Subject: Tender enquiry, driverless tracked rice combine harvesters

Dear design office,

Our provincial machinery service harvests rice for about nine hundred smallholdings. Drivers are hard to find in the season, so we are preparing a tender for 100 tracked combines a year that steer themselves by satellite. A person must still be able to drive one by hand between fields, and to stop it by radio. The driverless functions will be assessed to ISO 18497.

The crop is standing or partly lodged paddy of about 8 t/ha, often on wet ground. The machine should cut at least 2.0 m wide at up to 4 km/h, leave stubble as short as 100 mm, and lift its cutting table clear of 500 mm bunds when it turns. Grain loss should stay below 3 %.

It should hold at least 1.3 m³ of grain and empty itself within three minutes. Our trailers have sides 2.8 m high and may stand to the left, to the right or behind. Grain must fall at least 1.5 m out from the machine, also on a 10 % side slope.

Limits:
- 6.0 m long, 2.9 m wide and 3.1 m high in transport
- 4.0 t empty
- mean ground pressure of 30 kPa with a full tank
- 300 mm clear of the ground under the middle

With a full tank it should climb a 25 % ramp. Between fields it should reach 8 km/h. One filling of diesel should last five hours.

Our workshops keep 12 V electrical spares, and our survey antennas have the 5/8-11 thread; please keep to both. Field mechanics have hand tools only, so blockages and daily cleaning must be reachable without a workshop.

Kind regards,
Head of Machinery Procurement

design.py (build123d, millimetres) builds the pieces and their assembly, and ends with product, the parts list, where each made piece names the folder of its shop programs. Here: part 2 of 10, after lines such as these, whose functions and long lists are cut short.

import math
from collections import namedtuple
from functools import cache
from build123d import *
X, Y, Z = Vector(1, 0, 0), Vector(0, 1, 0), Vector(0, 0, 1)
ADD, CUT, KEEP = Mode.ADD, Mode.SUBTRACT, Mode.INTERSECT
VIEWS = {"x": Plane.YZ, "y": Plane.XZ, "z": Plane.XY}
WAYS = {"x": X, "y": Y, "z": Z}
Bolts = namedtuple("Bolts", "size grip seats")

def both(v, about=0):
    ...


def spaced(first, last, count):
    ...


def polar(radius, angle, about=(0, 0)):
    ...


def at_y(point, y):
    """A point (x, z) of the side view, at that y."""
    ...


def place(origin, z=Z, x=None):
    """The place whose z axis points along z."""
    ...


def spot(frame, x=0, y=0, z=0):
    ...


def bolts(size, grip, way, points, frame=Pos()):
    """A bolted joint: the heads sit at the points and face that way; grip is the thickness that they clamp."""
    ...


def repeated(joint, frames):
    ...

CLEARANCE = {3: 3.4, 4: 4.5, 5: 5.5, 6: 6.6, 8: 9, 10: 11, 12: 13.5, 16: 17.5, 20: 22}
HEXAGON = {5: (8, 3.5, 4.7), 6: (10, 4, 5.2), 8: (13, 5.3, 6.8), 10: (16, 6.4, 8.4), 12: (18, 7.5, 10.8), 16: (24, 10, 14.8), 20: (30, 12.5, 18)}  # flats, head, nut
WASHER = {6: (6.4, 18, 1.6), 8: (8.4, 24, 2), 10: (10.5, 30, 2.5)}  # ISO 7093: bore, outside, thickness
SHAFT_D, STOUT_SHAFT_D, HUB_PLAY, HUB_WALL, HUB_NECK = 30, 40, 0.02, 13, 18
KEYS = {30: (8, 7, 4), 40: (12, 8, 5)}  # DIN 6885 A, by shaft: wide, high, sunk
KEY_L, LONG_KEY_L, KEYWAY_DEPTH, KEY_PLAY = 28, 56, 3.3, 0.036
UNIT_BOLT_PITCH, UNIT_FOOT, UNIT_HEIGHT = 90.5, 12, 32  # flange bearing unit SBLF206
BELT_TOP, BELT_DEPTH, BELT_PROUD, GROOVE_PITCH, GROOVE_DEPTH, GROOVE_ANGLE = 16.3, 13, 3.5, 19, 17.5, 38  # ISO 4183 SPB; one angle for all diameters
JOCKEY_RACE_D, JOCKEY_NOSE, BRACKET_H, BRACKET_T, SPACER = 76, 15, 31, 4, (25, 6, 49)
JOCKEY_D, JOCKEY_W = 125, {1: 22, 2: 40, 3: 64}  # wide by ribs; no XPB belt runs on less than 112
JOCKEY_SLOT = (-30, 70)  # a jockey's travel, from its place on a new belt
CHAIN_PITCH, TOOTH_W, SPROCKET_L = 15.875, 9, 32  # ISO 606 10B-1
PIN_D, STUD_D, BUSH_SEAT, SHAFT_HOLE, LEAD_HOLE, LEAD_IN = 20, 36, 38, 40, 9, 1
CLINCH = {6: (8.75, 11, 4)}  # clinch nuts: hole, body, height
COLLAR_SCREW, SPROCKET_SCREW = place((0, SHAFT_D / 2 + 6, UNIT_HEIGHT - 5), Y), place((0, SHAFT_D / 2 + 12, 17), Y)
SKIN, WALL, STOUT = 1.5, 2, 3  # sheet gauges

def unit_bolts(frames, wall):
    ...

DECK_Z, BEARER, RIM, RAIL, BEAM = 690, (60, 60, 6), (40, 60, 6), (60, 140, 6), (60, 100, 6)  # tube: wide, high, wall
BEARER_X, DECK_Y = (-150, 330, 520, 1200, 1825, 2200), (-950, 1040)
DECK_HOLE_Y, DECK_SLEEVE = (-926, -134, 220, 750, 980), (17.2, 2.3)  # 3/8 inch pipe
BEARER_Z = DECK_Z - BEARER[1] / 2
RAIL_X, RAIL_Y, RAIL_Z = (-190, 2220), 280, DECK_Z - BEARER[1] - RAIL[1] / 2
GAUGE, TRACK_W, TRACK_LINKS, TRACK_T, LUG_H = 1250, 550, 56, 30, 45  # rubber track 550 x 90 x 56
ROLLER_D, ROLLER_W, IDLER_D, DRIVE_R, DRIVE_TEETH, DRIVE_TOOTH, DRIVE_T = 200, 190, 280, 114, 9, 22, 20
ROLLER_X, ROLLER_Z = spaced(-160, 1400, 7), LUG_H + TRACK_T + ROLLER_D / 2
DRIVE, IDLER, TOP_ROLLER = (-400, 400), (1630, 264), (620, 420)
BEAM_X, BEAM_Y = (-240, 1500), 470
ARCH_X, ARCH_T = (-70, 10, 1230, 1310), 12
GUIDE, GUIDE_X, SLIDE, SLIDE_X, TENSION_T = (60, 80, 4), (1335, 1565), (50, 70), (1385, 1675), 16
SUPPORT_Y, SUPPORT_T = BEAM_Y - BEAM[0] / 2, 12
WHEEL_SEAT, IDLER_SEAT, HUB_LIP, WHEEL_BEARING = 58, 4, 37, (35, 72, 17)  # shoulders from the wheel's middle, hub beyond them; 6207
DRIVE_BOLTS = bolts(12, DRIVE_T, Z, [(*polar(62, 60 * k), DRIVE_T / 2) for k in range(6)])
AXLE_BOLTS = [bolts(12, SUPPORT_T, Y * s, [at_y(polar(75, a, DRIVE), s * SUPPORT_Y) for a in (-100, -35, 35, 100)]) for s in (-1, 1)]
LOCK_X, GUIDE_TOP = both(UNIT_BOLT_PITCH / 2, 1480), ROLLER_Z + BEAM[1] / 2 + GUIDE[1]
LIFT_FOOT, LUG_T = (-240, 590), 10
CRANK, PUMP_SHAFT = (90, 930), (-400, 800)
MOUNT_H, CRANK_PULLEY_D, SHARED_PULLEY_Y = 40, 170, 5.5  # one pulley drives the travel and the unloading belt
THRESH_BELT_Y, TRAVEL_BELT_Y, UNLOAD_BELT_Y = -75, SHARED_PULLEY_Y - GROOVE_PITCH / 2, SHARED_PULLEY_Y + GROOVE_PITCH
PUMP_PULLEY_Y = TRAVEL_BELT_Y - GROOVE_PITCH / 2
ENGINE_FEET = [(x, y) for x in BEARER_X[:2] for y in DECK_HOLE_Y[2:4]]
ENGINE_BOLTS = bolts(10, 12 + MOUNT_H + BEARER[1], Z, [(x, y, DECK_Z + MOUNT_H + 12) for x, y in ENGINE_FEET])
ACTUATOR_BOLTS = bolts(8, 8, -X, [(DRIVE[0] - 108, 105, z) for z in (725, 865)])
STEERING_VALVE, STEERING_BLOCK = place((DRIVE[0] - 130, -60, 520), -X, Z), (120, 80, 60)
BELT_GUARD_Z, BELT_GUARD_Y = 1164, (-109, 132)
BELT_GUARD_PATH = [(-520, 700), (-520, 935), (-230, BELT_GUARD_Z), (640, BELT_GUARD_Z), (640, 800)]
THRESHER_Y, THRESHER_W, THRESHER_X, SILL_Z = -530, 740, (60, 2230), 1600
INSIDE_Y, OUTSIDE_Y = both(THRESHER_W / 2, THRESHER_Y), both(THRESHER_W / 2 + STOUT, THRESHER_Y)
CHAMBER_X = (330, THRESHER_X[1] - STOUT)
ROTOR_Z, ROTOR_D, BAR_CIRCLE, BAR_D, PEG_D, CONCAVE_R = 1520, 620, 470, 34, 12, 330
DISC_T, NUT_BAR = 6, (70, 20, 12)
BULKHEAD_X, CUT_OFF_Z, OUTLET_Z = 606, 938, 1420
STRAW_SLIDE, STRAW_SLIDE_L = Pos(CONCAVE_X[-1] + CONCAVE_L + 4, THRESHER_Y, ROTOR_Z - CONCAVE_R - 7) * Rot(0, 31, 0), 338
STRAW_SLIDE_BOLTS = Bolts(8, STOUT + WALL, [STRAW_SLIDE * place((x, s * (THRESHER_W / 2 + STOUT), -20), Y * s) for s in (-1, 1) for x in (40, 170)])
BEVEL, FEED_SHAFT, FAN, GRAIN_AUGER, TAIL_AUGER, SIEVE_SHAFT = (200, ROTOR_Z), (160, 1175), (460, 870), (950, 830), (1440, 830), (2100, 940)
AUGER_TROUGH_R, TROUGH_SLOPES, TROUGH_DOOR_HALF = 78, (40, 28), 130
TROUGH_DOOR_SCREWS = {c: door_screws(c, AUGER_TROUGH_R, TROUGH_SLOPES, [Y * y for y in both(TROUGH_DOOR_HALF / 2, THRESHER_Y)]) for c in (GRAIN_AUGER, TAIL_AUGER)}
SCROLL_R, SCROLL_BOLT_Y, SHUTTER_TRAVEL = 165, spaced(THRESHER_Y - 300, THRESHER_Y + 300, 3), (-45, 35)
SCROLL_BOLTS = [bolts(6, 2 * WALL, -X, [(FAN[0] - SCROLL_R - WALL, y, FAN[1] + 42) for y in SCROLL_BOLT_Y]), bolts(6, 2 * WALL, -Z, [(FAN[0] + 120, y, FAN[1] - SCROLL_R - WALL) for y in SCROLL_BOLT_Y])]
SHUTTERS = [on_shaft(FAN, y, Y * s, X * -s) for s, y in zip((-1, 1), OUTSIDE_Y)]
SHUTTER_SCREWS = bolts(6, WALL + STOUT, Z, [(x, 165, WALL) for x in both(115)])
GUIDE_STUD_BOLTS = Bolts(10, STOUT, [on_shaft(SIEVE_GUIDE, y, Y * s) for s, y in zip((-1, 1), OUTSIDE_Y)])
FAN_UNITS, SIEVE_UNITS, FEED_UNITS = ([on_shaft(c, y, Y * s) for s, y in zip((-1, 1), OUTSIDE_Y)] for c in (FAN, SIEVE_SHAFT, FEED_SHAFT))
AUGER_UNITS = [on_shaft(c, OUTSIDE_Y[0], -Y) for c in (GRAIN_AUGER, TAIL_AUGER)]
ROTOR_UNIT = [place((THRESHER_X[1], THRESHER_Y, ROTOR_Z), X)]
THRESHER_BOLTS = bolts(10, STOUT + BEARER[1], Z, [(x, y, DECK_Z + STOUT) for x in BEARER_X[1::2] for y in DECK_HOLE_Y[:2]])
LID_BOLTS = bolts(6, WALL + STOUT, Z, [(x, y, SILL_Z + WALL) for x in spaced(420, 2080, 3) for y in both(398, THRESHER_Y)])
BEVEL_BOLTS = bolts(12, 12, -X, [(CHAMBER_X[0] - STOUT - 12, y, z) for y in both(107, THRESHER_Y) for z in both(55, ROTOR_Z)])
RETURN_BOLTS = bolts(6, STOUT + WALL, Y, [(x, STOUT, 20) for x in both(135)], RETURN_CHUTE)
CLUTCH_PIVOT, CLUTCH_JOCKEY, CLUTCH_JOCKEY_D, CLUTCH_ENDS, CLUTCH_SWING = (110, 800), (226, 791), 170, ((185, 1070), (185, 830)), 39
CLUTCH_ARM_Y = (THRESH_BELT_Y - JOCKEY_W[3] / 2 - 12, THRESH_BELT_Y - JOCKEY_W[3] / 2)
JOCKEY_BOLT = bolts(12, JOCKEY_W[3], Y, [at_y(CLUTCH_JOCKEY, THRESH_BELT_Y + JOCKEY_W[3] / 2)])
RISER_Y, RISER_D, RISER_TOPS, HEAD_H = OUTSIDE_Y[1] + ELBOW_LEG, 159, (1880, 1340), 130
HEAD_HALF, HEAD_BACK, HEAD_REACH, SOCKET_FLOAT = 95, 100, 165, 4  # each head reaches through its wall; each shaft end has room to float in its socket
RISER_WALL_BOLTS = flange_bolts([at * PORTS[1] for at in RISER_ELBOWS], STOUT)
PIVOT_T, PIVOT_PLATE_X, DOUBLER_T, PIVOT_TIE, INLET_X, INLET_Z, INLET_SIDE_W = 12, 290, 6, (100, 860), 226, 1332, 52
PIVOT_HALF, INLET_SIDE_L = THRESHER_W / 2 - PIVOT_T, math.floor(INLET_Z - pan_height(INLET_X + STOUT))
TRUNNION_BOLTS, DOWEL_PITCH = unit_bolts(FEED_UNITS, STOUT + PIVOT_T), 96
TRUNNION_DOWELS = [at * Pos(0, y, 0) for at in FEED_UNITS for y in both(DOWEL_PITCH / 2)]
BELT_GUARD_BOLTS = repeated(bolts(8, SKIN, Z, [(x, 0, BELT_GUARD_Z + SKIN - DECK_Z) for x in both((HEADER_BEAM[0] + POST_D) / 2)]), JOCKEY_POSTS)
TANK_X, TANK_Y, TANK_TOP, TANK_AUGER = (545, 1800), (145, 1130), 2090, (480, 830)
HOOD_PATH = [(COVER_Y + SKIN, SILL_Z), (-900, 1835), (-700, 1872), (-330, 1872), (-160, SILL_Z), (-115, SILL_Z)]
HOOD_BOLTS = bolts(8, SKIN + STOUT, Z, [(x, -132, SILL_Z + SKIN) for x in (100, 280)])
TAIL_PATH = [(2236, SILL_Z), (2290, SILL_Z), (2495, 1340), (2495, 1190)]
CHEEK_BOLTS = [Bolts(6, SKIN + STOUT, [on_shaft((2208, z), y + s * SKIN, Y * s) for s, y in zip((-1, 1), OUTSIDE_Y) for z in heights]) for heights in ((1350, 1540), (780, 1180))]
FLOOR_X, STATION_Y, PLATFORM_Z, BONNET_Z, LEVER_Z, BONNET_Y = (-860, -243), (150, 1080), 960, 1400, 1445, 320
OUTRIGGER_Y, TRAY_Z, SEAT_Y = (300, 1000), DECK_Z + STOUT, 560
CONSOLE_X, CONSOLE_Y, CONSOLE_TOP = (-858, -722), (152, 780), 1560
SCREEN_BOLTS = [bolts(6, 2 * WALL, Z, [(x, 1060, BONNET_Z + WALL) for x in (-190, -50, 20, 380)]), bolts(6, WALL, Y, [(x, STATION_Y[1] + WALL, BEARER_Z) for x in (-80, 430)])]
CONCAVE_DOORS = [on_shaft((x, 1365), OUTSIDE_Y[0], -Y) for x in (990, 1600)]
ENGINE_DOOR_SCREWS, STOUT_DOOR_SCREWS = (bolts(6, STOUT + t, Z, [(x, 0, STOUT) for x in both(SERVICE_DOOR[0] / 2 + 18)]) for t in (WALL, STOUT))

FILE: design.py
HOOD_SLOPE = Vector(0, HOOD_PATH[1][0] - HOOD_PATH[0][0], HOOD_PATH[1][1] - HOOD_PATH[0][1]).normalized()
HOOD_FACE = place(Vector(0, *HOOD_PATH[0]), X.cross(HOOD_SLOPE)) * Pos(0, 0, SKIN)
SIDE_LAMPS = [HOOD_FACE * Pos(140, 225, 0), HOOD_FACE * Pos(190, 65, 0)]
SPOUT_LAMP = place(Z * -115, X)
TAIL_SLOPE = (at_y(TAIL_PATH[2], 0) - at_y(TAIL_PATH[1], 0)).normalized()
TAIL_LAMP = place(at_y(TAIL_PATH[1], THRESHER_Y), TAIL_SLOPE.cross(Y), Y) * Pos(0, -190, SKIN)
TAIL_LEAD = Pos(2262, -200, SILL_Z + SKIN)
REAR_CAMERA = Pos(TANK_X[1] + 370, 900, 1735)

CAMERA_ARM = REAR_CAMERA * Pos(-370, -24, 0) * Rot(-90, 0, 0)
LEVERS = [Pos(x, 235, LEVER_Z) for x in (-640, -500)]
DASH = {name: Pos(-812, y, CONSOLE_TOP) for name, y in (("stop", 270), ("display", 450), ("joystick", 660))}
PANEL = {name: place((CONSOLE_X[1] - WALL, y, z), -X) for name, y, z in (("board", 340, 1330), ("computer", 600, 1330), ("gyro", 340, 1100), ("receiver", 600, 1100))}
CASES = {"computer": (180, 130, 55), "gyro": (70, 60, 35), "receiver": (160, 110, 45), "fuses": (130, 110, 70), "node": (130, 100, 45), "valves": (190, 100, 90), "oil": (330, 270, 235)}
TRAY = {name: Pos(x, y, TRAY_Z) * Rot(0, 0, 90) for name, x, y in (("battery", -705, 800), ("oil", -460, 780), ("valves", -690, 455), ("fuses", -420, 440))}
BATTERY, BOARD, BOARD_T, BOARD_Z, BOARD_LEAD_Z, BOARD_HOLES = (306, 173, 200), (150, 90), 1.6, 8, 18, [(x, y) for x in both(70) for y in both(40)]
FUEL_X, FUEL_Y, FUEL_Z, FUEL_WALL, STRAP_Y = (1855, 2220), (640, 1075), (TRAY_Z, 1240), 6, (730, 990)
BOARD_PLUGS = {"supply": -50, "coils": 0, "gyro": 50, "stop": -50, "display": 20, "computer": 50}
STRAP_TOP_BOLTS = bolts(6, 2 * WALL, X, [(TANK_X[1] + WALL, y, FUEL_Z[1] + 26) for y in STRAP_Y])
STRAP_FOOT_BOLTS = bolts(8, WALL + STOUT, Z, [(FUEL_X[1] + 26, y, TRAY_Z + WALL) for y in STRAP_Y])
AIR_CLEANER, ACTUATOR = Pos(450, 930, BONNET_Z) * Rot(0, 0, 90), Pos(DRIVE[0] - 100, 105, 795)
RADIATOR_BOLTS = bolts(10, 5 + BEARER[1], Z, [(x, DECK_HOLE_Y[4], DECK_Z + 5) for x in BEARER_X[:2]])
PUMP_PITCH = 106.4  # SAE A two-bolt flange
ENGINE_SIDE = [place((CRANK[0] + 160, y, CRANK[1] + z), X) for y, z in ((660, 0), (480, 60))]


def stud_bolts(frames, wall):
    """One bolt from behind the panel into each fitting."""
    return repeated(bolts(8, wall, -Z, [Z * -wall]), frames)


def ear_bolts(length, wall, frame=Pos(), ear=4):
    """Two bolts through the ears of a case."""
    return bolts(6, ear + wall, Z, [(x, 0, ear) for x in both(length / 2 + 12)], frame)


PANEL_FIXINGS = {name: ear_bolts(CASES[name][0] if name in CASES else BOARD[0] + 12, WALL, at) for name, at in PANEL.items()}
TRAY_FIXINGS = {name: ear_bolts(CASES[name][0], STOUT, at) if name in CASES else ear_bolts(BATTERY[0] + 12, STOUT, at, WALL) for name, at in TRAY.items()}
REAR_NODE = place((TANK_X[1], 250, 1300), X)
NODE_BOLTS = ear_bolts(CASES["node"][0], WALL, REAR_NODE)
CLEANER_BOLTS = ear_bolts(170, WALL, AIR_CLEANER)
ENGINE_FIXINGS = [bolts(10, 10, Z, [(x, 0, 10) for x in both(PUMP_PITCH / 2)], at) for at in ENGINE_SIDE]


# Features that the pieces share
def outline(points):
    """A face with these corners; a third number rounds the corner."""
    spots, ends = [Vector(p[0], p[1]) for p in points], []
    for k, p in enumerate(points):
        here = spots[k]
        back, on = (spots[k - 1] - here).normalized(), (spots[(k + 1) % len(spots)] - here).normalized()
        if len(p) < 3 or not p[2]:
            ends.append((here,))
            continue
        half = math.radians(back.get_angle(on)) / 2
        crown = here + (back + on).normalized() * (p[2] / math.sin(half) - p[2])
        ends.append((here + back * (p[2] / math.tan(half)), crown, here + on * (p[2] / math.tan(half))))
    edges = []
    for k, end in enumerate(ends):
        if (ends[k - 1][-1] - end[0]).length > 1e-5:
            edges.append(Edge.make_line(ends[k - 1][-1], end[0]))
        if len(end) == 3:
            edges.append(Edge.make_three_point_arc(*end))
    return Face(Wire(edges))


def rect(us, vs, r=0):
    return [(us[0], vs[0], r), (us[1], vs[0], r), (us[1], vs[1], r), (us[0], vs[1], r)]


def hull(circles, grow=0):
    """The taut line round circles (u, v, radius), listed anticlockwise; one of negative radius presses from outside."""
    circles = [(u, v, r + grow) for u, v, r in circles]
    pairs = list(zip(circles, circles[1:] + circles[:1]))
    normals = [math.degrees(math.atan2(b[1] - a[1], b[0] - a[0]) - math.acos((a[2] - b[2]) / math.dist(a[:2], b[:2]))) for a, b in pairs]
    edges = []
    for k, (a, b) in enumerate(pairs):
        wrap = (normals[k] - normals[k - 1]) % 360 - 360 * (a[2] < 0)
        edges.append(Edge.make_three_point_arc(*(polar(a[2], normals[k - 1] + wrap * f, a) for f in (0, 0.5, 1))))
        edges.append(Edge.make_line(polar(a[2], normals[k], a), polar(b[2], normals[k], b)))
    return Wire(edges)


def prism(axis, span, *shapes, mode=ADD):
    """Sketches extruded over a span of the axis. They are drawn in (y, z) for "x", (x, z) for "y" and (x, y) for "z"."""
    faces = [outline(s) if isinstance(s, list) else Face(s) if isinstance(s, Wire) else s for s in shapes]
    start = Pos(WAYS[axis] * min(span)) * VIEWS[axis].location
    extrude([start * f for f in faces], amount=abs(span[1] - span[0]), dir=WAYS[axis], mode=mode)


def block(xs, ys, zs, r=0, mode=ADD):
    prism("z", zs, rect(xs, ys, r), mode=mode)


def barrel(axis, span, d, *centres, mode=ADD):
    prism(axis, span, *(Pos(*c) * Face(Wire.make_circle(d / 2)) for c in centres or [(0, 0)]), mode=mode)


def bore(axis, span, d, *centres):
    barrel(axis, span, d, *centres, mode=CUT)


def pipe(axis, span, d, wall, centre=(0, 0)):
    barrel(axis, span, d, centre)
    bore(axis, span, d - 2 * wall, centre)


def box_tube(axis, span, section, centre=(0, 0)):
    w, h, wall = section
    prism(axis, span, rect(both(w / 2, centre[0]), both(h / 2, centre[1]), 1.5 * wall))
    prism(axis, span, rect(both(w / 2 - wall, centre[0]), both(h / 2 - wall, centre[1]), 0.5 * wall), mode=CUT)


def turned(profile, at=Pos(), mode=ADD):
    """A profile (radius, z) revolved about the z axis of a place."""
    revolve(at * Plane.XZ.location * outline(profile), at.z_axis, mode=mode)


def stepped(start, *steps, lead=1):
    """A shaft along z: each step is (diameter, where it ends); both ends have a lead-in."""
    profile, z = [], start
    for d, end in steps:
        profile += [(d / 2, z), (d / 2, end)]
        z = end
    first, last = profile[0][0], profile[-1][0]
    turned([(0, start), (first - lead, start), (first, start + lead), *profile[1:-1], (last, z - lead), (last - lead, z), (0, z)])


def sleeve(bore_d, outer_d, span, lead=0.5):
    (a, b), r, big = span, bore_d / 2, outer_d / 2
    turned([(r + lead, a), (big - lead, a), (big, a + lead), (big, b - lead), (big - lead, b), (r + lead, b), (r, b - lead), (r, a + lead)])


def bend_radius(t):
    return t if t < 5 else 1.5 * t


def strip(path, t):
    """The section of a folded sheet: the metal lies left of the path; a third number is a rolled inside radius."""
    spots, near, far = [Vector(p[0], p[1]) for p in path], [], []
    ways = [(b - a).normalized() for a, b in zip(spots, spots[1:])]
    for k, p in enumerate(path):
        before, after = ways[max(k - 1, 0)], ways[min(k, len(ways) - 1)]
        shifted = spots[k] + Z.cross(before + after) * (t / (1 + before.dot(after)))
        r, turn = p[2] if len(p) > 2 else bend_radius(t), before.cross(after).Z
        radii = (0, 0) if abs(turn) < 1e-9 else (r + t, r) if turn > 0 else (r, r + t)
        near.append((p[0], p[1], radii[0]))
        far.append((shifted.X, shifted.Y, radii[1]))
    return outline(near + far[::-1])


def folded(axis, span, path, t):
    prism(axis, span, strip(path, t))


def pan(axis, face, t, corners, flanges, radius=None):
    """A panel with square flanges {edge: height}. Its outer face lies at face, and metal and flanges go the way of t's sign.
    The corners run anticlockwise; edge k starts at corner k."""
    spots, count, gauge = [Vector(p[0], p[1]) for p in corners], len(corners), abs(t)
    ways = [(spots[(k + 1) % count] - spots[k]).normalized() for k in range(count)]
    radius = radius or bend_radius(gauge)
    inset = [radius + 2 * gauge if k in flanges else 0 for k in range(count)]
    inner = [spots[k] + (ways[k] * inset[k - 1] - ways[k - 1] * inset[k]) / ways[k - 1].cross(ways[k]).Z for k in range(count)]
    prism(axis, (face, face + t), [(p.X, p.Y, *c[2:]) for p, c in zip(inner, corners)])
    view, up = VIEWS[axis], WAYS[axis] * (t / gauge)
    for k, height in flanges.items():
        out, along = view.from_local_coords(ways[k].cross(Z)), view.from_local_coords(ways[k])
        root = Plane(view.from_local_coords(inner[k]) + WAYS[axis] * face, x_dir=out, z_dir=out.cross(up))
        section = strip([(0, 0), (inset[k], 0, radius), (inset[k], height)], gauge)
        extrude(root.location * section, amount=(inner[(k + 1) % count] - inner[k]).length, dir=along)


def bent(corners, radius, d, wall=0):
    """Rod or tube through the corners, bent on one radius."""
    edges, last = [], corners[0]
    for before, here, after in zip(corners, corners[1:], corners[2:]):
        back, on = (before - here).normalized(), (after - here).normalized()
        reach = radius / math.tan(math.radians(back.get_angle(on)) / 2)
        if (here + back * reach - last).length > 0.01:
            edges.append(Edge.make_line(last, here + back * reach))
        last = here + on * reach
        edges.append(Edge.make_tangent_arc(here + back * reach, -back, last))
    section = Face(Wire.make_circle(d / 2), [Wire.make_circle(d / 2 - wall)] if wall else [])
    sweep(Plane(corners[0], z_dir=corners[1] - corners[0]).location * section, path=Wire([*edges, Edge.make_line(last, corners[-1])]))


def drill(seats, d, depth, above=0.0):
    extrude([seat * Pos(0, 0, above) * Face(Wire.make_circle(d / 2)) for seat in seats], amount=-depth - above, mode=CUT)


def holes(*joints, frame=Pos()):
    """Clearance holes of bolted joints, in a piece that stands at frame."""
    for joint in joints:
        drill([frame.inverse() * seat for seat in joint.seats], CLEARANCE[joint.size], joint.grip + 0.5, 0.5)


def slots(joint, travel, frame=Pos()):
    """Clearance holes drawn out along x, so that what is bolted on can be set."""
    for seat in joint.seats:
        mouth = frame.inverse() * place(spot(seat, z=0.5), seat.z_axis.direction, X)
        extrude(mouth * Face(hull([(x, 0, CLEARANCE[joint.size] / 2) for x in both(travel / 2)])), amount=joint.grip + 1, dir=-mouth.z_axis.direction, mode=CUT)


def tapped(*joints, depth=20, frame=Pos()):
    """Tapped holes that begin under the grip of bolted joints."""
    for joint in joints:
        drill([frame.inverse() * seat for seat in nuts(joint)], joint.size, depth, 0.5)


def clinched(*joints, frame=Pos()):
    """Holes for the clinch nuts of bolted joints."""
    for joint in joints:
        drill([frame.inverse() * seat for seat in joint.seats], CLINCH[joint.size][0], joint.grip + 0.5)


def nuts(joint):
    return [seat * Pos(0, 0, -joint.grip) for seat in joint.seats]


def washered(joint):
    """The same joint with a washer under each head."""
    t = WASHER[joint.size][2]
    return Bolts(joint.size, joint.grip + t, [seat * Pos(0, 0, t) for seat in joint.seats])


def key_shape(d, length, play=0):
    half = (KEYS[d][0] - play) / 2
    return outline(rect(both(half), both(length / 2 - play), half))


def with_lengths(seats):
    """A key seat is given by its middle, or by its middle and its length."""
    return [seat if isinstance(seat, tuple) else (seat, KEY_L) for seat in seats]


def keyseats(*seats, d=SHAFT_D):
    """Key seats on the +x side of a shaft along z."""
    prism("x", (d / 2 - KEYS[d][2], d), *(Pos(0, z) * key_shape(d, length) for z, length in with_lengths(seats)), mode=CUT)


def keyed_bore(span, d=SHAFT_D):
    bore("z", span, d + HUB_PLAY)
    block((0, d / 2 + KEYWAY_DEPTH), both(KEYS[d][0] / 2), span, mode=CUT)


def bore_lead_in(d, z, inward, lead=LEAD_IN):
    turned([(0, z), (d / 2 + lead, z), (d / 2 - lead, z + 2 * lead * inward), (0, z + 2 * lead * inward)], mode=CUT)


def hexagon(flats, height):
    corner, ease = flats / math.sqrt(3), 0.062 * flats
    prism("z", (0, height), [polar(corner, 60 * k) for k in range(6)])
    turned([(0, 0), (flats / 2 - 0.05, 0), (corner + 0.05, ease), (corner + 0.05, height - ease), (flats / 2 - 0.05, height), (0, height)], mode=KEEP)


# Standard parts
@cache
def make_bolt(size, length):
    with BuildPart() as p:
        hexagon(*HEXAGON[size][:2])
        turned([(0, -length), (size / 2 - 0.6, -length), (size / 2, 0.6 - length), (size / 2, 0), (0, 0)])
    return p.part


@cache
def make_nut(size):
    flats, _, height = HEXAGON[size]
    with BuildPart() as p:
        hexagon(flats, height)
        turned([(0, height), (0.47 * flats, height), (0.4 * flats, height + 0.3 * size), (0, height + 0.3 * size)])  # nylon insert
        bore("z", (0, 2 * size), size)
    return p.part


@cache
def make_jam_nut():
    with BuildPart() as p:
        hexagon(HEXAGON[16][0], 8)
        bore("z", (0, 8), 16)
    return p.part


@cache
def make_washer(size):
    with BuildPart() as p:
        hole, d, t = WASHER[size]
        pipe("z", (0, t), d, (d - hole) / 2)
    return p.part


@cache
def make_tube_plug(wall):
    with BuildPart() as p:
        r = SHAFT_D / 2 - wall
        turned([(0, 0), (r - 2, 0), (r - 2, -8), (r - 0.8, -8), (r + 0.4, -5), (r + 0.4, -3.5), (r, -3), (r, 0), (SHAFT_D / 2, 0), (SHAFT_D / 2 - 1, 3), (0, 3)])
    return p.part


@cache
def make_clinch_nut():
    with BuildPart() as p:
        size, (hole, body, height) = 6, CLINCH[6]
        turned([(size / 2, -0.9), (hole / 2, -0.9), (hole / 2, 0), (body / 2, 0), (body / 2, height), (size / 2, height)])
    return p.part


@cache
def make_hand_knob():
    with BuildPart() as p:
        turned([(0, -12), (2.4, -12), (3, -11.4), (3, 0), (7, 0), (7, 8), (0, 8)])
        prism("z", (8, 17), [(*c, 1.5) for c in toothed(6, 9.5, 12.5, 0.36, 0.2)])
    return p.part


@cache
def make_key(d=SHAFT_D, length=KEY_L):
    with BuildPart() as p:
        _, high, sunk = KEYS[d]
        prism("x", (d / 2 - sunk, d / 2 - sunk + high), key_shape(d, length, KEY_PLAY))
    return p.part


@cache
def make_set_screw(size, length):
    with BuildPart() as p:
        turned([(0, -length), (size / 2 - 0.6, -length), (size / 2, 0.6 - length), (size / 2, 0), (0, 0)])
        prism("z", (-0.45 * size, 0), [polar(0.29 * size, 60 * k) for k in range(6)], mode=CUT)
    return p.part


@cache
def make_button_screw():
    with BuildPart() as p:
        turned([(0, -16), (3.4, -16), (4, -15.4), (4, 0), (7, 0), (7, 0.7), (5.6, 2.9), (2.8, 4.4), (0, 4.4)])
        prism("z", (1.8, 4.4), [polar(2.9, 60 * k) for k in range(6)], mode=CUT)
    return p.part


@cache
def make_spring_pin(d, length):
    with BuildPart() as p:
        pipe("z", both(length / 2), d, d / 5)
    return p.part


def race(d, outer_d, w, side):
    r, play = (d + outer_d) / 4, 0.015 * side
    return [(r - 3 + 0.25 * side, 0), (r - 3 + 0.25 * side, 4 - play), (r + 1 + play, 4 - play), (r + 1 + play, w - 4 + play), (r - 3 + 0.25 * side, w - 4 + play), (r - 3 + 0.25 * side, w)]


@cache
def make_inner_ring(d, outer_d, w):
    with BuildPart() as p:
        turned([(d / 2, w), (d / 2, 0), *race(d, outer_d, w, -1)])
    return p.part


@cache
def make_outer_ring(d, outer_d, w):
    with BuildPart() as p:
        turned([(outer_d / 2, w), (outer_d / 2, 0), *race(d, outer_d, w, 1)])
    return p.part


@cache
def make_bush():
    with BuildPart() as p:
        r, seat = SHAFT_D / 2 + 0.15, BUSH_SEAT / 2 + 0.04
        turned([(r, -3), (23, -3), (23, 0), (seat, 0), (seat, 16), (seat - 1, 17), (r, 17)])
    return p.part


@cache
def make_tube(d, wall, length):
    with BuildPart() as p:
        pipe("z", (0, length), d, wall)
    return p.part


@cache
def make_bar(section, length):
    with BuildPart() as p:
        box_tube("z", (0, length), section)
    return p.part


def flight_section(inner_d, outer_d, pitch, t):
    """A flight's section through its axis: thicker where the helix is steeper."""
    half = [(r, t / 2 * math.hypot(1, pitch / (2 * math.pi * r))) for r in (inner_d / 2, outer_d / 2)]
    return half + [(r, -z) for r, z in half[::-1]]


def screwed(section, pitch, turns, left=False):
    path = Edge.make_helix(pitch, pitch * turns, section[1][0], lefthand=left)
    sweep(Plane.XZ.location * outline(section), path=path, is_frenet=True)


@cache
def make_flight(core_d, outer_d, pitch, turns, left=False):
    with BuildPart() as p:
        screwed(flight_section(core_d + 0.3, outer_d, pitch, STOUT), pitch, turns, left)
    return p.part


@cache
def make_flighting(core_d, outer_d, pitch, turns, steps=16):
    with BuildPart() as p:
        section = flight_section(core_d + 0.7, outer_d, pitch, STOUT)
        rings = [[(*polar(r, 360 * k / steps), z + pitch * k / steps) for r, z in section] for k in range(round(turns * steps) + 1)]
        facets = [facet for a, b in zip(rings, rings[1:]) for i, j in ((0, 1), (1, 2), (3, 2), (0, 3)) for facet in ((a[i], a[j], b[j]), (a[i], b[j], b[i]))]
        add(Solid(Shell([Face(Wire.make_polygon(facet)) for facet in (rings[0], *facets, rings[-1])])))
    return p.part


@cache
def make_bearing_housing():
    with BuildPart() as p:
        ear = UNIT_BOLT_PITCH / 2
        prism("z", (0, UNIT_FOOT), hull([(-ear, 0, 12), (0, 0, 40), (ear, 0, 12), (0, 0, 40)]))
        barrel("z", (0, 22), 68)
        turned([(0, 0), (22.5, 0), (22.5, 6), (26, 6), (26, 17), (22.5, 17), (22.5, 22), (0, 22)], mode=CUT)
        bore("z", (0, UNIT_FOOT), 11.5, (-ear, 0), (ear, 0))
    return p.part


@cache
def make_bearing_insert():
    with BuildPart() as p:
        turned([(15, 2), (22, 2), (22, 6.03), (25.97, 6.03), (25.97, 16.97), (22, 16.97), (22, UNIT_HEIGHT), (15, UNIT_HEIGHT)])
        drill([COLLAR_SCREW], 6, 8, 2)
    return p.part


@cache
def make_bearing_pad():
    with BuildPart() as p:
        ear = UNIT_BOLT_PITCH / 2
        prism("z", (-STOUT - 10, -STOUT), hull([(-ear, 0, 13), (0, 0, 32), (ear, 0, 13), (0, 0, 32)]))
        bore("z", both(20), SHAFT_HOLE)
        tapped(unit_bolts([Pos()], STOUT))
    return p.part


@cache
def make_shaft(span, keys=(), pins=()):
    with BuildPart() as p:
        stepped(span[0], (SHAFT_D, span[1]), lead=LEAD_IN)
        if keys:
            keyseats(*keys)
        if pins:
            bore("x", both(SHAFT_D), 8, *((0, z) for z in pins))
    return p.part


def rim_width(grooves):
    return GROOVE_PITCH * grooves + 4


def flank(depth):
    """Half the width of a V-groove at that depth."""
    return BELT_TOP / 2 - depth * math.tan(math.radians(GROOVE_ANGLE / 2))


def groove_middles(grooves):
    return [GROOVE_PITCH * (k - (grooves - 1) / 2) for k in range(grooves)]


def belt_grooves(pitch_d, grooves, at=Pos()):
    r, root = pitch_d / 2 + BELT_PROUD, flank(GROOVE_DEPTH)
    for z in groove_middles(grooves):
        turned([(r, z - flank(0)), (r, z + flank(0)), (r - GROOVE_DEPTH, z + root), (r - GROOVE_DEPTH, z - root)], at, CUT)


def pulley_blank(pitch_d, grooves, shaft_d, neck):
    """Half section without the grooves: the rim lies about z = 0, the hub stands out toward +z; large ones are dished."""
    r, w, hub = pitch_d / 2 + BELT_PROUD, rim_width(grooves) / 2, shaft_d / 2 + HUB_WALL
    web = 10 - w if pitch_d > 150 else w - 15
    dish = [(r - 25, w), (r - 28, web, 4), (hub + 5, web, 4), (hub + 3, w)] if pitch_d > 125 else []
    return [(0, -w), (r, -w), (r, w), *dish, (hub, w), (hub, w + neck), (0, w + neck)]


def set_screw_seat(grooves, shaft_d=SHAFT_D):
    return place((0, shaft_d / 2 + 12, (rim_width(grooves) + HUB_NECK) / 2), Y)


@cache
def make_pulley(pitch_d, grooves, shaft_d=SHAFT_D, neck=HUB_NECK):
    with BuildPart() as p:
        turned(pulley_blank(pitch_d, grooves, shaft_d, neck))
        belt_grooves(pitch_d, grooves)
        keyed_bore(both(50), shaft_d)
        bore_lead_in(shaft_d, -rim_width(grooves) / 2, 1)
        if neck == HUB_NECK:
            drill([set_screw_seat(grooves, shaft_d)], 8, 16, 2)
    return p.part


@cache
def make_jockey_pulley(d, width, grooves=0):
    with BuildPart() as p:
        r, w = d / 2 + BELT_PROUD * bool(grooves), width - 2
        turned([(r, w), (r, 0), *race(12, JOCKEY_RACE_D, w, 1)])
        belt_grooves(d, grooves, Pos(0, 0, w / 2))
    return p.part


@cache
def make_jockey_spindle(width, noses=(0, 0)):
    with BuildPart() as p:
        add(make_inner_ring(12, JOCKEY_RACE_D, width - 2))
        barrel("z", (-1 - noses[0], width - 1 + noses[1]), 24)
        bore("z", both(2 * width), 12.2)
    return p.part


@cache
def make_jockey_bracket():
    with BuildPart() as p:
        folded("x", (JOCKEY_SLOT[0] - 25, JOCKEY_SLOT[1] + 25), [(28, 0), (28, BRACKET_H), (-28, BRACKET_H), (-28, 0)], BRACKET_T)
        prism("z", (0, BRACKET_H), hull([(x, 0, CLEARANCE[12] / 2) for x in JOCKEY_SLOT]), mode=CUT)
    return p.part


@cache
def make_nut_bar():
    with BuildPart() as p:
        length, width, t = NUT_BAR
        block(both(length / 2), both(width / 2), (-t, 0))
        bore("z", (-t, 0), 12)
    return p.part


@cache
def make_belt(a, a_d, b, b_d, ribs, jockey):
    with BuildPart() as p:
        circles = [(0, 0, a_d / 2 + BELT_PROUD), (b[0] - a[0], b[1] - a[1], b_d / 2 + BELT_PROUD)]
        circles.insert(1, (jockey.centre[0] - a[0], jockey.centre[1] - a[1], jockey.d / 2 + BELT_PROUD if jockey.grooves else -jockey.d / 2 - 2.5))
        side = lambda y, grow: Pos(0, y, 0) * Plane.XZ.location * Face(hull(circles, grow))
        middles = groove_middles(ribs)
        prism("y", both(middles[-1] + flank(0)), hull(circles, 2.5))
        ribbed = [(y + dy, grow) for y in middles for dy, grow in ((-flank(-0.5), 0.5), (-flank(BELT_DEPTH), -BELT_DEPTH), (flank(BELT_DEPTH), -BELT_DEPTH), (flank(-0.5), 0.5))]
        loft([side(*s) for s in ribbed], ruled=True, mode=CUT)
    return p.part


def pitch_radius(teeth, pitch=CHAIN_PITCH):
    return pitch / 2 / math.sin(math.pi / teeth)


def toothed(teeth, root, tip, foot=0.36, land=0.1):
    return [polar(r, 360 / teeth * (k + f)) for k in range(teeth) for r, f in ((root, -foot), (tip, -land), (tip, land), (root, foot))]


@cache
def make_sprocket(teeth):
    with BuildPart() as p:
        r = pitch_radius(teeth)
        prism("z", both(TOOTH_W / 2), toothed(teeth, r - 5, r + 3))
        barrel("z", (0, SPROCKET_L - TOOTH_W / 2), 54)
        keyed_bore(both(SPROCKET_L))
        drill([SPROCKET_SCREW], 8, 16, 2)
    return p.part


@cache
def make_chain(a, a_teeth, b, b_teeth, jockey=None):
    with BuildPart() as p:
        circles = [(0, 0, pitch_radius(a_teeth)), (b[0] - a[0], b[1] - a[1], pitch_radius(b_teeth))]
        if jockey:
            circles.insert(1, (jockey[0] - a[0], jockey[1] - a[1], JOCKEY_D / 2 + 7))
        prism("y", both(9), hull(circles, 7))
        prism("y", both(9), hull(circles, -7), mode=CUT)
        prism("y", both(TOOTH_W / 2 + 0.3), hull(circles, 3.05), mode=CUT)
    return p.part


@cache
def make_ram_barrel(bore_d, rod_d, length, eye):
    with BuildPart() as p:
        barrel("z", (36, length), bore_d + 12)
        block(both(14), both(11), (0, 38))
        barrel("y", both(eye / 2), 40)
        barrel("x", (0, bore_d / 2 + 20), 18, (0, 55))
        bore("y", both(eye), PIN_D + 0.1)
        bore("z", (45, length - 25), bore_d)
        bore("z", (45, length), rod_d + 0.1)
    return p.part


@cache
def make_ram_rod(bore_d, rod_d, length, eye):
    with BuildPart() as p:
        barrel("z", (-length, 0), rod_d)
        barrel("z", (-length, 25 - length), bore_d - 0.1)
        barrel("y", both(eye / 2), 40)
        bore("y", both(eye), PIN_D + 0.1)
    return p.part


@cache
def make_ram_pin(grip):
    with BuildPart() as p:
        half = grip / 2
        stepped(-half - 6, (PIN_D, -half - 1.6), (19, -half - 0.3), (PIN_D, half), (28, half + 5))
    return p.part


@cache
def make_circlip(groove_d, outer_d, t):
    with BuildPart() as p:
        pipe("z", (0, t), outer_d, (outer_d - groove_d) / 2)
        block((0, outer_d), both(1.5), (0, t), mode=CUT)
    return p.part


# Chassis
@cache
def make_main_rail():
    with BuildPart() as p:
        box_tube("x", RAIL_X, RAIL)
    return p.part


@cache
def make_deck_bearer():
    with BuildPart() as p:
        box_tube("y", DECK_Y, BEARER)
        bore("z", both(BEARER[1]), DECK_SLEEVE[0] + 0.3, *((0, y) for y in DECK_HOLE_Y))
    return p.part


@cache
def make_side_rail():
    with BuildPart() as p:
        box_tube("x", (BEARER_X[0] - 40, BEARER_X[-1] + 40), RIM)
        tapped(SCREEN_BOLTS[1], depth=8, frame=Pos(0, DECK_Y[1] + RIM[0] / 2, BEARER_Z))
    return p.part


@cache
def make_arch():
    with BuildPart() as p:
        top, foot, edge = RAIL_Z - RAIL[1] / 2, ROLLER_Z - 40, BEAM_Y - BEAM[0] / 2
        half = [(250, 350, 60), (edge - 50, foot, 10), (edge, foot), (edge, 300, 30), (RAIL_Y + 45, 440, 30), (RAIL_Y + 45, top)]
        prism("x", both(ARCH_T / 2), half + [(-c[0], *c[1:]) for c in half[::-1]])
        bore("x", both(ARCH_T), 60, (-130, 420), (130, 420))
    return p.part


@cache
def make_track_beam():
    with BuildPart() as p:
        box_tube("x", BEAM_X, BEAM)
        bore("y", both(BEAM[0]), 40, *((x, 0) for x in ROLLER_X))
    return p.part


@cache
def make_roller_post():
    with BuildPart() as p:
        box_tube("z", (ROLLER_Z + BEAM[1] / 2 - TOP_ROLLER[1], 50), (BEAM[1], BEAM[0], BEAM[2]))
        bore("y", both(BEAM[0]), 40)
    return p.part


@cache
def make_axle_support():
    with BuildPart() as p:
        x, z = DRIVE
        prism("y", both(SUPPORT_T / 2), [(-90, 135, 10), (-90, 240, 20), (x + 90, z + 98, 40), (x - 40, z + 98, 10), (x - 40, z - 105, 20), (-260, 135, 20)])
        prism("y", both(SUPPORT_T), hull([(x - 80, z, 47), (x, z, 47)]), mode=CUT)
        bore("y", both(SUPPORT_T), 56, (ROLLER_X[0], ROLLER_Z))
        holes(AXLE_BOLTS[1], frame=Pos(0, SUPPORT_Y - SUPPORT_T / 2, 0))
    return p.part


@cache
def make_lift_lug():
    with BuildPart() as p:
        prism("y", both(LUG_T / 2), hull([(0, 0, 30), (130, -10, 36)]))
        bore("y", both(LUG_T), PIN_D + 0.3)
    return p.part


def wheel_axle(holder, spigot_d, root_d, shoulder):
    """The standing inner rings slide on (g6), with a spacer between them."""
    root, seat = BEAM_Y + holder / 2 - GAUGE / 2, shoulder + WHEEL_BEARING[2]
    stepped(root - holder - 6, (spigot_d - 0.2, root), (root_d, -shoulder - HUB_LIP - 5), (42, -seat), (34.98, seat), (33, seat + 1.6), (34.9, seat + 6))


@cache
def make_stub_axle():
    with BuildPart() as p:
        wheel_axle(BEAM[0], 40, 48, WHEEL_SEAT)
    return p.part


@cache
def make_idler_axle():
    with BuildPart() as p:
        wheel_axle(SLIDE[0], 25, 60, IDLER_SEAT)
    return p.part


@cache
def make_slide_guide():
    with BuildPart() as p:
        box_tube("x", GUIDE_X, GUIDE)
        bore("z", (0, GUIDE[1]), CLEARANCE[10], *((x, 0) for x in LOCK_X))
    return p.part


@cache
def make_tension_plate():
    with BuildPart() as p:
        prism("x", (-TENSION_T, 0), rect(both(GUIDE[0] / 2), both(GUIDE[1] / 2), 4))
        bore("x", (-TENSION_T, 0), 16)
    return p.part


@cache
def make_idler_slide():
    with BuildPart() as p:
        prism("x", SLIDE_X, rect(both(SLIDE[0] / 2), both(SLIDE[1] / 2), 2))
        bore("y", both(SLIDE[0]), 25, (IDLER[0], 0))
    return p.part


def wheel_bore(shoulder):
    """The stepped bore of rollers and idlers, from +z to -z."""
    end, seat = shoulder + HUB_LIP, WHEEL_BEARING[1] / 2 - 0.005
    half = [(seat + 1, end), (seat, end - 1), (seat, shoulder), (31, shoulder)]
    return half + [(r, -z) for r, z in half[::-1]]


def roller_skin():
    """Half the outside of a roller, from its waist to the hub's end."""
    r, end = ROLLER_D / 2, ROLLER_W / 2
    return [(48, 42, 8), (r, 46), (r, end), (r - 11, end), (r - 14, 58, 5), (51, 58, 5), (48, end)]


def idler_skin():
    r = IDLER_D / 2
    return [(r, 16), (r - 22, 16), (r - 28, 8, 5), (52, 8, 10), (48, IDLER_SEAT + HUB_LIP)]


@cache
def make_roller():
    with BuildPart() as p:
        turned([(c[0], -c[1], *c[2:]) for c in roller_skin()[::-1]] + roller_skin() + wheel_bore(WHEEL_SEAT))
    return p.part


@cache
def make_idler():
    with BuildPart() as p:
        turned([(c[0], -c[1], *c[2:]) for c in idler_skin()[::-1]] + idler_skin() + wheel_bore(IDLER_SEAT))
    return p.part


@cache
def make_mud_seal():
    with BuildPart() as p:
        pipe("z", (0, 10), WHEEL_BEARING[1], 14.95)
    return p.part


@cache
def make_hub_cap():
    with BuildPart() as p:
        barrel("z", (0, 9), WHEEL_BEARING[1])
    return p.part


@cache
def make_drive_sprocket():
    with BuildPart() as p:
        prism("z", both(DRIVE_T / 2), [(*c, 4) for c in toothed(DRIVE_TEETH, DRIVE_R, DRIVE_R + DRIVE_TOOTH, 0.22, 0.08)])
        bore("z", both(DRIVE_T), 70.4)
        holes(DRIVE_BOLTS)
    return p.part


@cache
def make_track():
    with BuildPart() as p:
        circles = [(*DRIVE, DRIVE_R), (ROLLER_X[0], ROLLER_Z, ROLLER_D / 2), (ROLLER_X[-1], ROLLER_Z, ROLLER_D / 2), (*IDLER, IDLER_D / 2), (*TOP_ROLLER, ROLLER_D / 2)]
        line = hull(circles, TRACK_T / 2)
        first = line.param_at_point(polar(DRIVE_R + TRACK_T / 2, 180, DRIVE))
        links = [Plane(line @ t, x_dir=line % t, z_dir=Z).location for t in ((first + k / TRACK_LINKS) % 1 for k in range(TRACK_LINKS))]
        lug = outline([(-22, -10), (-9, -TRACK_T / 2 - LUG_H + 0.3), (9, -TRACK_T / 2 - LUG_H + 0.3), (22, -10)])
        horn = outline([(16, 10), (7, 42), (-7, 42), (-16, 10)])
        prism("y", both(TRACK_W / 2), Face(hull(circles, TRACK_T), [hull(circles)]))
        prism("y", both(TRACK_W / 2), *(link * lug for link in links))
        for y in both(29):
            prism("y", both(9, y), *(link * horn for link in links))
        prism("y", both(DRIVE_T / 2 + 1), hull(circles, DRIVE_TOOTH), mode=CUT)
    return p.part


# Engine and transaxle
def make_transaxle():
    with BuildPart() as p:
        face, rise = SUPPORT_Y - SUPPORT_T, PUMP_SHAFT[1] - DRIVE[1]
        prism("y", both(180), [(-130, -50, 40), (150, -50, 40), (150, 200, 60), (70, 285, 40), (-130, 285, 60)])
        for y in (-120, 0, 120):
            prism("y", both(6, y), [(-142, -50, 40), (162, -50, 40), (162, 205, 60), (75, 292, 40), (-142, 292, 60)])
        prism("y", (40, 180), rect(both(100), (250, rise + 85), 12))
        barrel("y", both(GAUGE / 2 - 45), 90)
        for y in both(face - 10):
            barrel("y", both(10, y), 180)
        bore("y", both(GAUGE / 2), 50.1)
        bore("y", (40, 110), STOUT_SHAFT_D + 0.1, (0, rise))
        (x, y, z), (high, wide, deep) = STEERING_VALVE.position - at_y(DRIVE, 0), STEERING_BLOCK
        block((x - deep, x), both(wide / 2, y), both(high / 2, z))
        barrel("x", (x - deep - 50, x), 36, *((y, z + up) for up in spaced(-40, 40, 3)))  # solenoids: left, brake release, right
        tapped(*AXLE_BOLTS, ACTUATOR_BOLTS, frame=Pos(at_y(DRIVE, 0)))
    return p.part


@cache
def make_half_shaft():
    with BuildPart() as p:
        stepped(-400, (50, -44.9), (70, -DRIVE_T / 2 - 18), (156, -DRIVE_T / 2), (70, 16))
        tapped(DRIVE_BOLTS, depth=18)
    return p.part


def make_transaxle_input():
    with BuildPart() as p:
        stepped(-36, (STOUT_SHAFT_D, 109.9 - PUMP_PULLEY_Y))
        keyseats((0, LONG_KEY_L), d=STOUT_SHAFT_D)
    return p.part


def make_engine():
    with BuildPart() as p:
        foot = DECK_Z + MOUNT_H - CRANK[1]
        prism("y", (190, 790), [(-110, -210, 20), (110, -210, 20), (160, -60), (160, 100), (115, 170), (115, 350), (85, 425, 25), (-85, 425, 25), (-115, 350), (-115, 170), (-160, 100), (-160, -60)])
        barrel("y", (90, 190), 400)  # flywheel housing
        for x, y in ENGINE_FEET:
            block((0, 1.1 * (x - CRANK[0])), both(35, y), (foot, foot + 12))
        barrel("y", (250, 720), 70, (140, 290), (-140, 290))  # manifolds
        barrel("y", (300, 440), 140, (215, 300))  # turbocharger
        barrel("y", (620, 790), 130, (-205, 130))  # alternator
        barrel("y", (190, 400), 100, (-195, 10))  # starter
        barrel("y", (790, 830), 90, (0, 170))  # water pump
        bore("y", (90, 180), 60.1)
        holes(ENGINE_BOLTS, frame=Pos(at_y(CRANK, 0)))
        tapped(*ENGINE_FIXINGS, frame=Pos(at_y(CRANK, 0)))
    return p.part


def make_crankshaft():
    with BuildPart() as p:
        stepped(THRESH_BELT_Y - 32, (STOUT_SHAFT_D, UNLOAD_BELT_Y + rim_width(1) / 2 + HUB_NECK), (60, 179.9))
        keyseats((THRESH_BELT_Y, LONG_KEY_L), (SHARED_PULLEY_Y, LONG_KEY_L), d=STOUT_SHAFT_D)
    return p.part


@cache
def make_engine_mount():
    with BuildPart() as p:
        turned([(5.5, 0), (30, 0), (30, 4), (24, 12), (24, MOUNT_H - 12), (30, MOUNT_H - 4), (30, MOUNT_H), (5.5, MOUNT_H)])
    return p.part


def make_belt_guard():
    with BuildPart() as p:
        (x, foot), (_, knee) = BELT_GUARD_PATH[:2]
        folded("y", BELT_GUARD_Y, BELT_GUARD_PATH, SKIN)
        side, edge = BELT_GUARD_Y[0] - 5, THRESHER_X[0] - 10
        folded("z", (foot, knee - 10), [(x + 30, side), (x, side), (x, side + 30)], SKIN)
        prism("y", (side - SKIN, side), [(x + 10, foot), (edge, foot), (edge, BELT_GUARD_Z), BELT_GUARD_PATH[2], (x + 10, knee + 8)])
        prism("x", both(5, x), rect((56, 160), (foot - 20, knee - 10), 8), mode=CUT)  # round the speed actuator
        block((408, 540), (8, 160), both(5, BELT_GUARD_Z), 20, CUT)  # round the exhaust stack
        holes(BELT_GUARD_BOLTS)
    return p.part


# Thresher and cleaner
def head_window(centre, floor_z):
    """The opening for a riser's head."""
    return rect(both(HEAD_HALF + 3, centre[0]), (floor_z - 3, floor_z + HEAD_H + 3), 3)


@cache
def make_thresher_wall(s):
    with BuildPart() as p:
        y, span = THRESHER_Y + s * THRESHER_W / 2, both(10, THRESHER_Y + s * THRESHER_W / 2)
        folded("x", THRESHER_X, [(y + s * 45, SILL_Z), (y, SILL_Z), (y, DECK_Z), (y + s * 45, DECK_Z)][::s], STOUT)
        bore("y", span, SHAFT_HOLE, FAN, SIEVE_SHAFT, FEED_SHAFT)
        bore("y", span, SHAFT_HOLE if s < 0 else 152, GRAIN_AUGER, TAIL_AUGER)
        for up in (-1, 1):  # air inlets
            prism("y", span, [(FAN[0] + u, FAN[1] + up * v, 12) for u, v in ((-125, 48), (125, 48), (60, 125), (-60, 125))], mode=CUT)
        if s < 0:
            door_openings(CONCAVE_DOORS, STOUT_DOOR_SCREWS)
            prism("y", both(50, y), [(0, ROTOR_Z - 45), (BEVEL[0] + 105, ROTOR_Z - 45, 30), (BEVEL[0] + 105, SILL_Z), (0, SILL_Z)], mode=CUT)
        else:
            prism("y", span, head_window(TAIL_AUGER, RISER_TOPS[1]), mode=CUT)
        holes(THRESHER_BOLTS, GUIDE_STUD_BOLTS, RISER_WALL_BOLTS, HOOD_BOLTS, RETURN_BOLTS, STRAW_SLIDE_BOLTS)
        clinched(LID_BOLTS, *CHEEK_BOLTS, repeated(SHUTTER_SCREWS, SHUTTERS))
        drill(TRUNNION_DOWELS, 9, STOUT)
        holes(unit_bolts(FAN_UNITS + SIEVE_UNITS + FEED_UNITS + AUGER_UNITS, STOUT))
    return p.part


def rotor_notch(span):
    prism("x", span, hull([(THRESHER_Y, ROTOR_Z, 23), (THRESHER_Y, SILL_Z + 30, 23)]), mode=CUT)


def make_front_wall():
    with BuildPart() as p:
        span = (CHAMBER_X[0] - STOUT, CHAMBER_X[0] - STOUT + 12)
        prism("x", span, rect(INSIDE_Y, (1355, SILL_Z)))
        rotor_notch(span)
        tapped(BEVEL_BOLTS)
    return p.part


def make_rear_wall():
    with BuildPart() as p:
        x = CHAMBER_X[1]
        folded("y", INSIDE_Y, [(x, SILL_Z), (x, OUTLET_Z), (x + 45, OUTLET_Z)], STOUT)  # the straw leaves under it
        rotor_notch((x, x + STOUT))
        holes(unit_bolts(ROTOR_UNIT, STOUT))
    return p.part

def make_straw_slide():
    with BuildPart() as p:
        y = THRESHER_W / 2
        folded("x", (0, STRAW_SLIDE_L), [(y, -34), (y, 0), (-y, 0), (-y, -34)], WALL)
        prism("y", both(y), [(230, -34), (STRAW_SLIDE_L, -34), (STRAW_SLIDE_L, -12)], mode=CUT)
        holes(STRAW_SLIDE_BOLTS, frame=STRAW_SLIDE)
    return p.part


@cache
def make_pivot_plate():
    with BuildPart() as p:
        front, back, top = THRESHER_X[0], CHAMBER_X[0] - STOUT, INLET_Z + 90
        prism("y", both(PIVOT_T / 2), [(front, 800), (200, 800, 30), (PIVOT_PLATE_X, 950, 30), (PIVOT_PLATE_X, 1100, 30), (back, 1200, 30), (back, top), (front, top)])
        bore("y", both(PIVOT_T), SHAFT_HOLE, FEED_SHAFT)
        bore("y", both(PIVOT_T), CLEARANCE[10], *((x, FEED_SHAFT[1]) for x in both(UNIT_BOLT_PITCH / 2, FEED_SHAFT[0])))
        bore("y", both(PIVOT_T), 8, *((FEED_SHAFT[0], z) for z in both(DOWEL_PITCH / 2, FEED_SHAFT[1])))
    return p.part


def make_inlet_roof():
    with BuildPart() as p:
        front, back = THRESHER_X[0] + 10, CHAMBER_X[0] - STOUT
        folded("y", both(PIVOT_HALF, THRESHER_Y), [(front, INLET_Z + 50), (front, INLET_Z), (back, INLET_Z), (back, INLET_Z + 50)], STOUT)
    return p.part


@cache
def make_stop_strip():
    with BuildPart() as p:
        block((0, STOUT), both(INLET_SIDE_W / 2), (-INLET_SIDE_L, 0))
    return p.part


def make_clutch_arm():
    with BuildPart() as p:
        prism("y", CLUTCH_ARM_Y, hull([(*CLUTCH_PIVOT, 29), (*CLUTCH_JOCKEY, 24), (*CLUTCH_ENDS[1], 24)]))
        bore("y", CLUTCH_ARM_Y, 36.3, CLUTCH_PIVOT)
        tapped(JOCKEY_BOLT)
    return p.part


def make_clutch_hub():
    with BuildPart() as p:
        sleeve(PIN_D + 0.1, 36, (0, 40))
    return p.part


@cache
def make_wall_rib():
    with BuildPart() as p:
        prism("z", (DECK_Z + 10, 1180), [(0, 0), (25, 0), (25, 3), (3, 3), (3, 25), (0, 25)])
    return p.part


def trough_path(centre, fore, aft, slopes=TROUGH_SLOPES, r=AUGER_TROUGH_R):
    """The long rear slope gathers what falls through the sieve above it."""
    apex = polar(r / math.cos(math.radians(sum(slopes) / 2)), (slopes[1] - slopes[0]) / 2 - 90, centre)
    return [polar(aft, slopes[1], apex), (*apex, r), polar(fore, 180 - slopes[0], apex)]


def door_opening(centre, r, slopes):
    """The round bottom of a trough, as a wedge from its axis."""
    return [centre, polar(2 * r, -86 - slopes[0], centre), polar(2 * r, slopes[1] - 93, centre)]


@cache
def make_trough(centre, fore, aft):
    with BuildPart() as p:
        duct = [(FAN[0] + x, FAN[1] - SCROLL_R + WALL) for x in (170, 102) if centre == GRAIN_AUGER]  # the floor of the fan's outlet
        folded("y", INSIDE_Y, trough_path(centre, fore, aft) + duct, WALL)
        prism("y", both(TROUGH_DOOR_HALF - 20, THRESHER_Y), door_opening(centre, AUGER_TROUGH_R, TROUGH_SLOPES), mode=CUT)
        clinched(TROUGH_DOOR_SCREWS[centre], SCROLL_BOLTS[1])
    return p.part
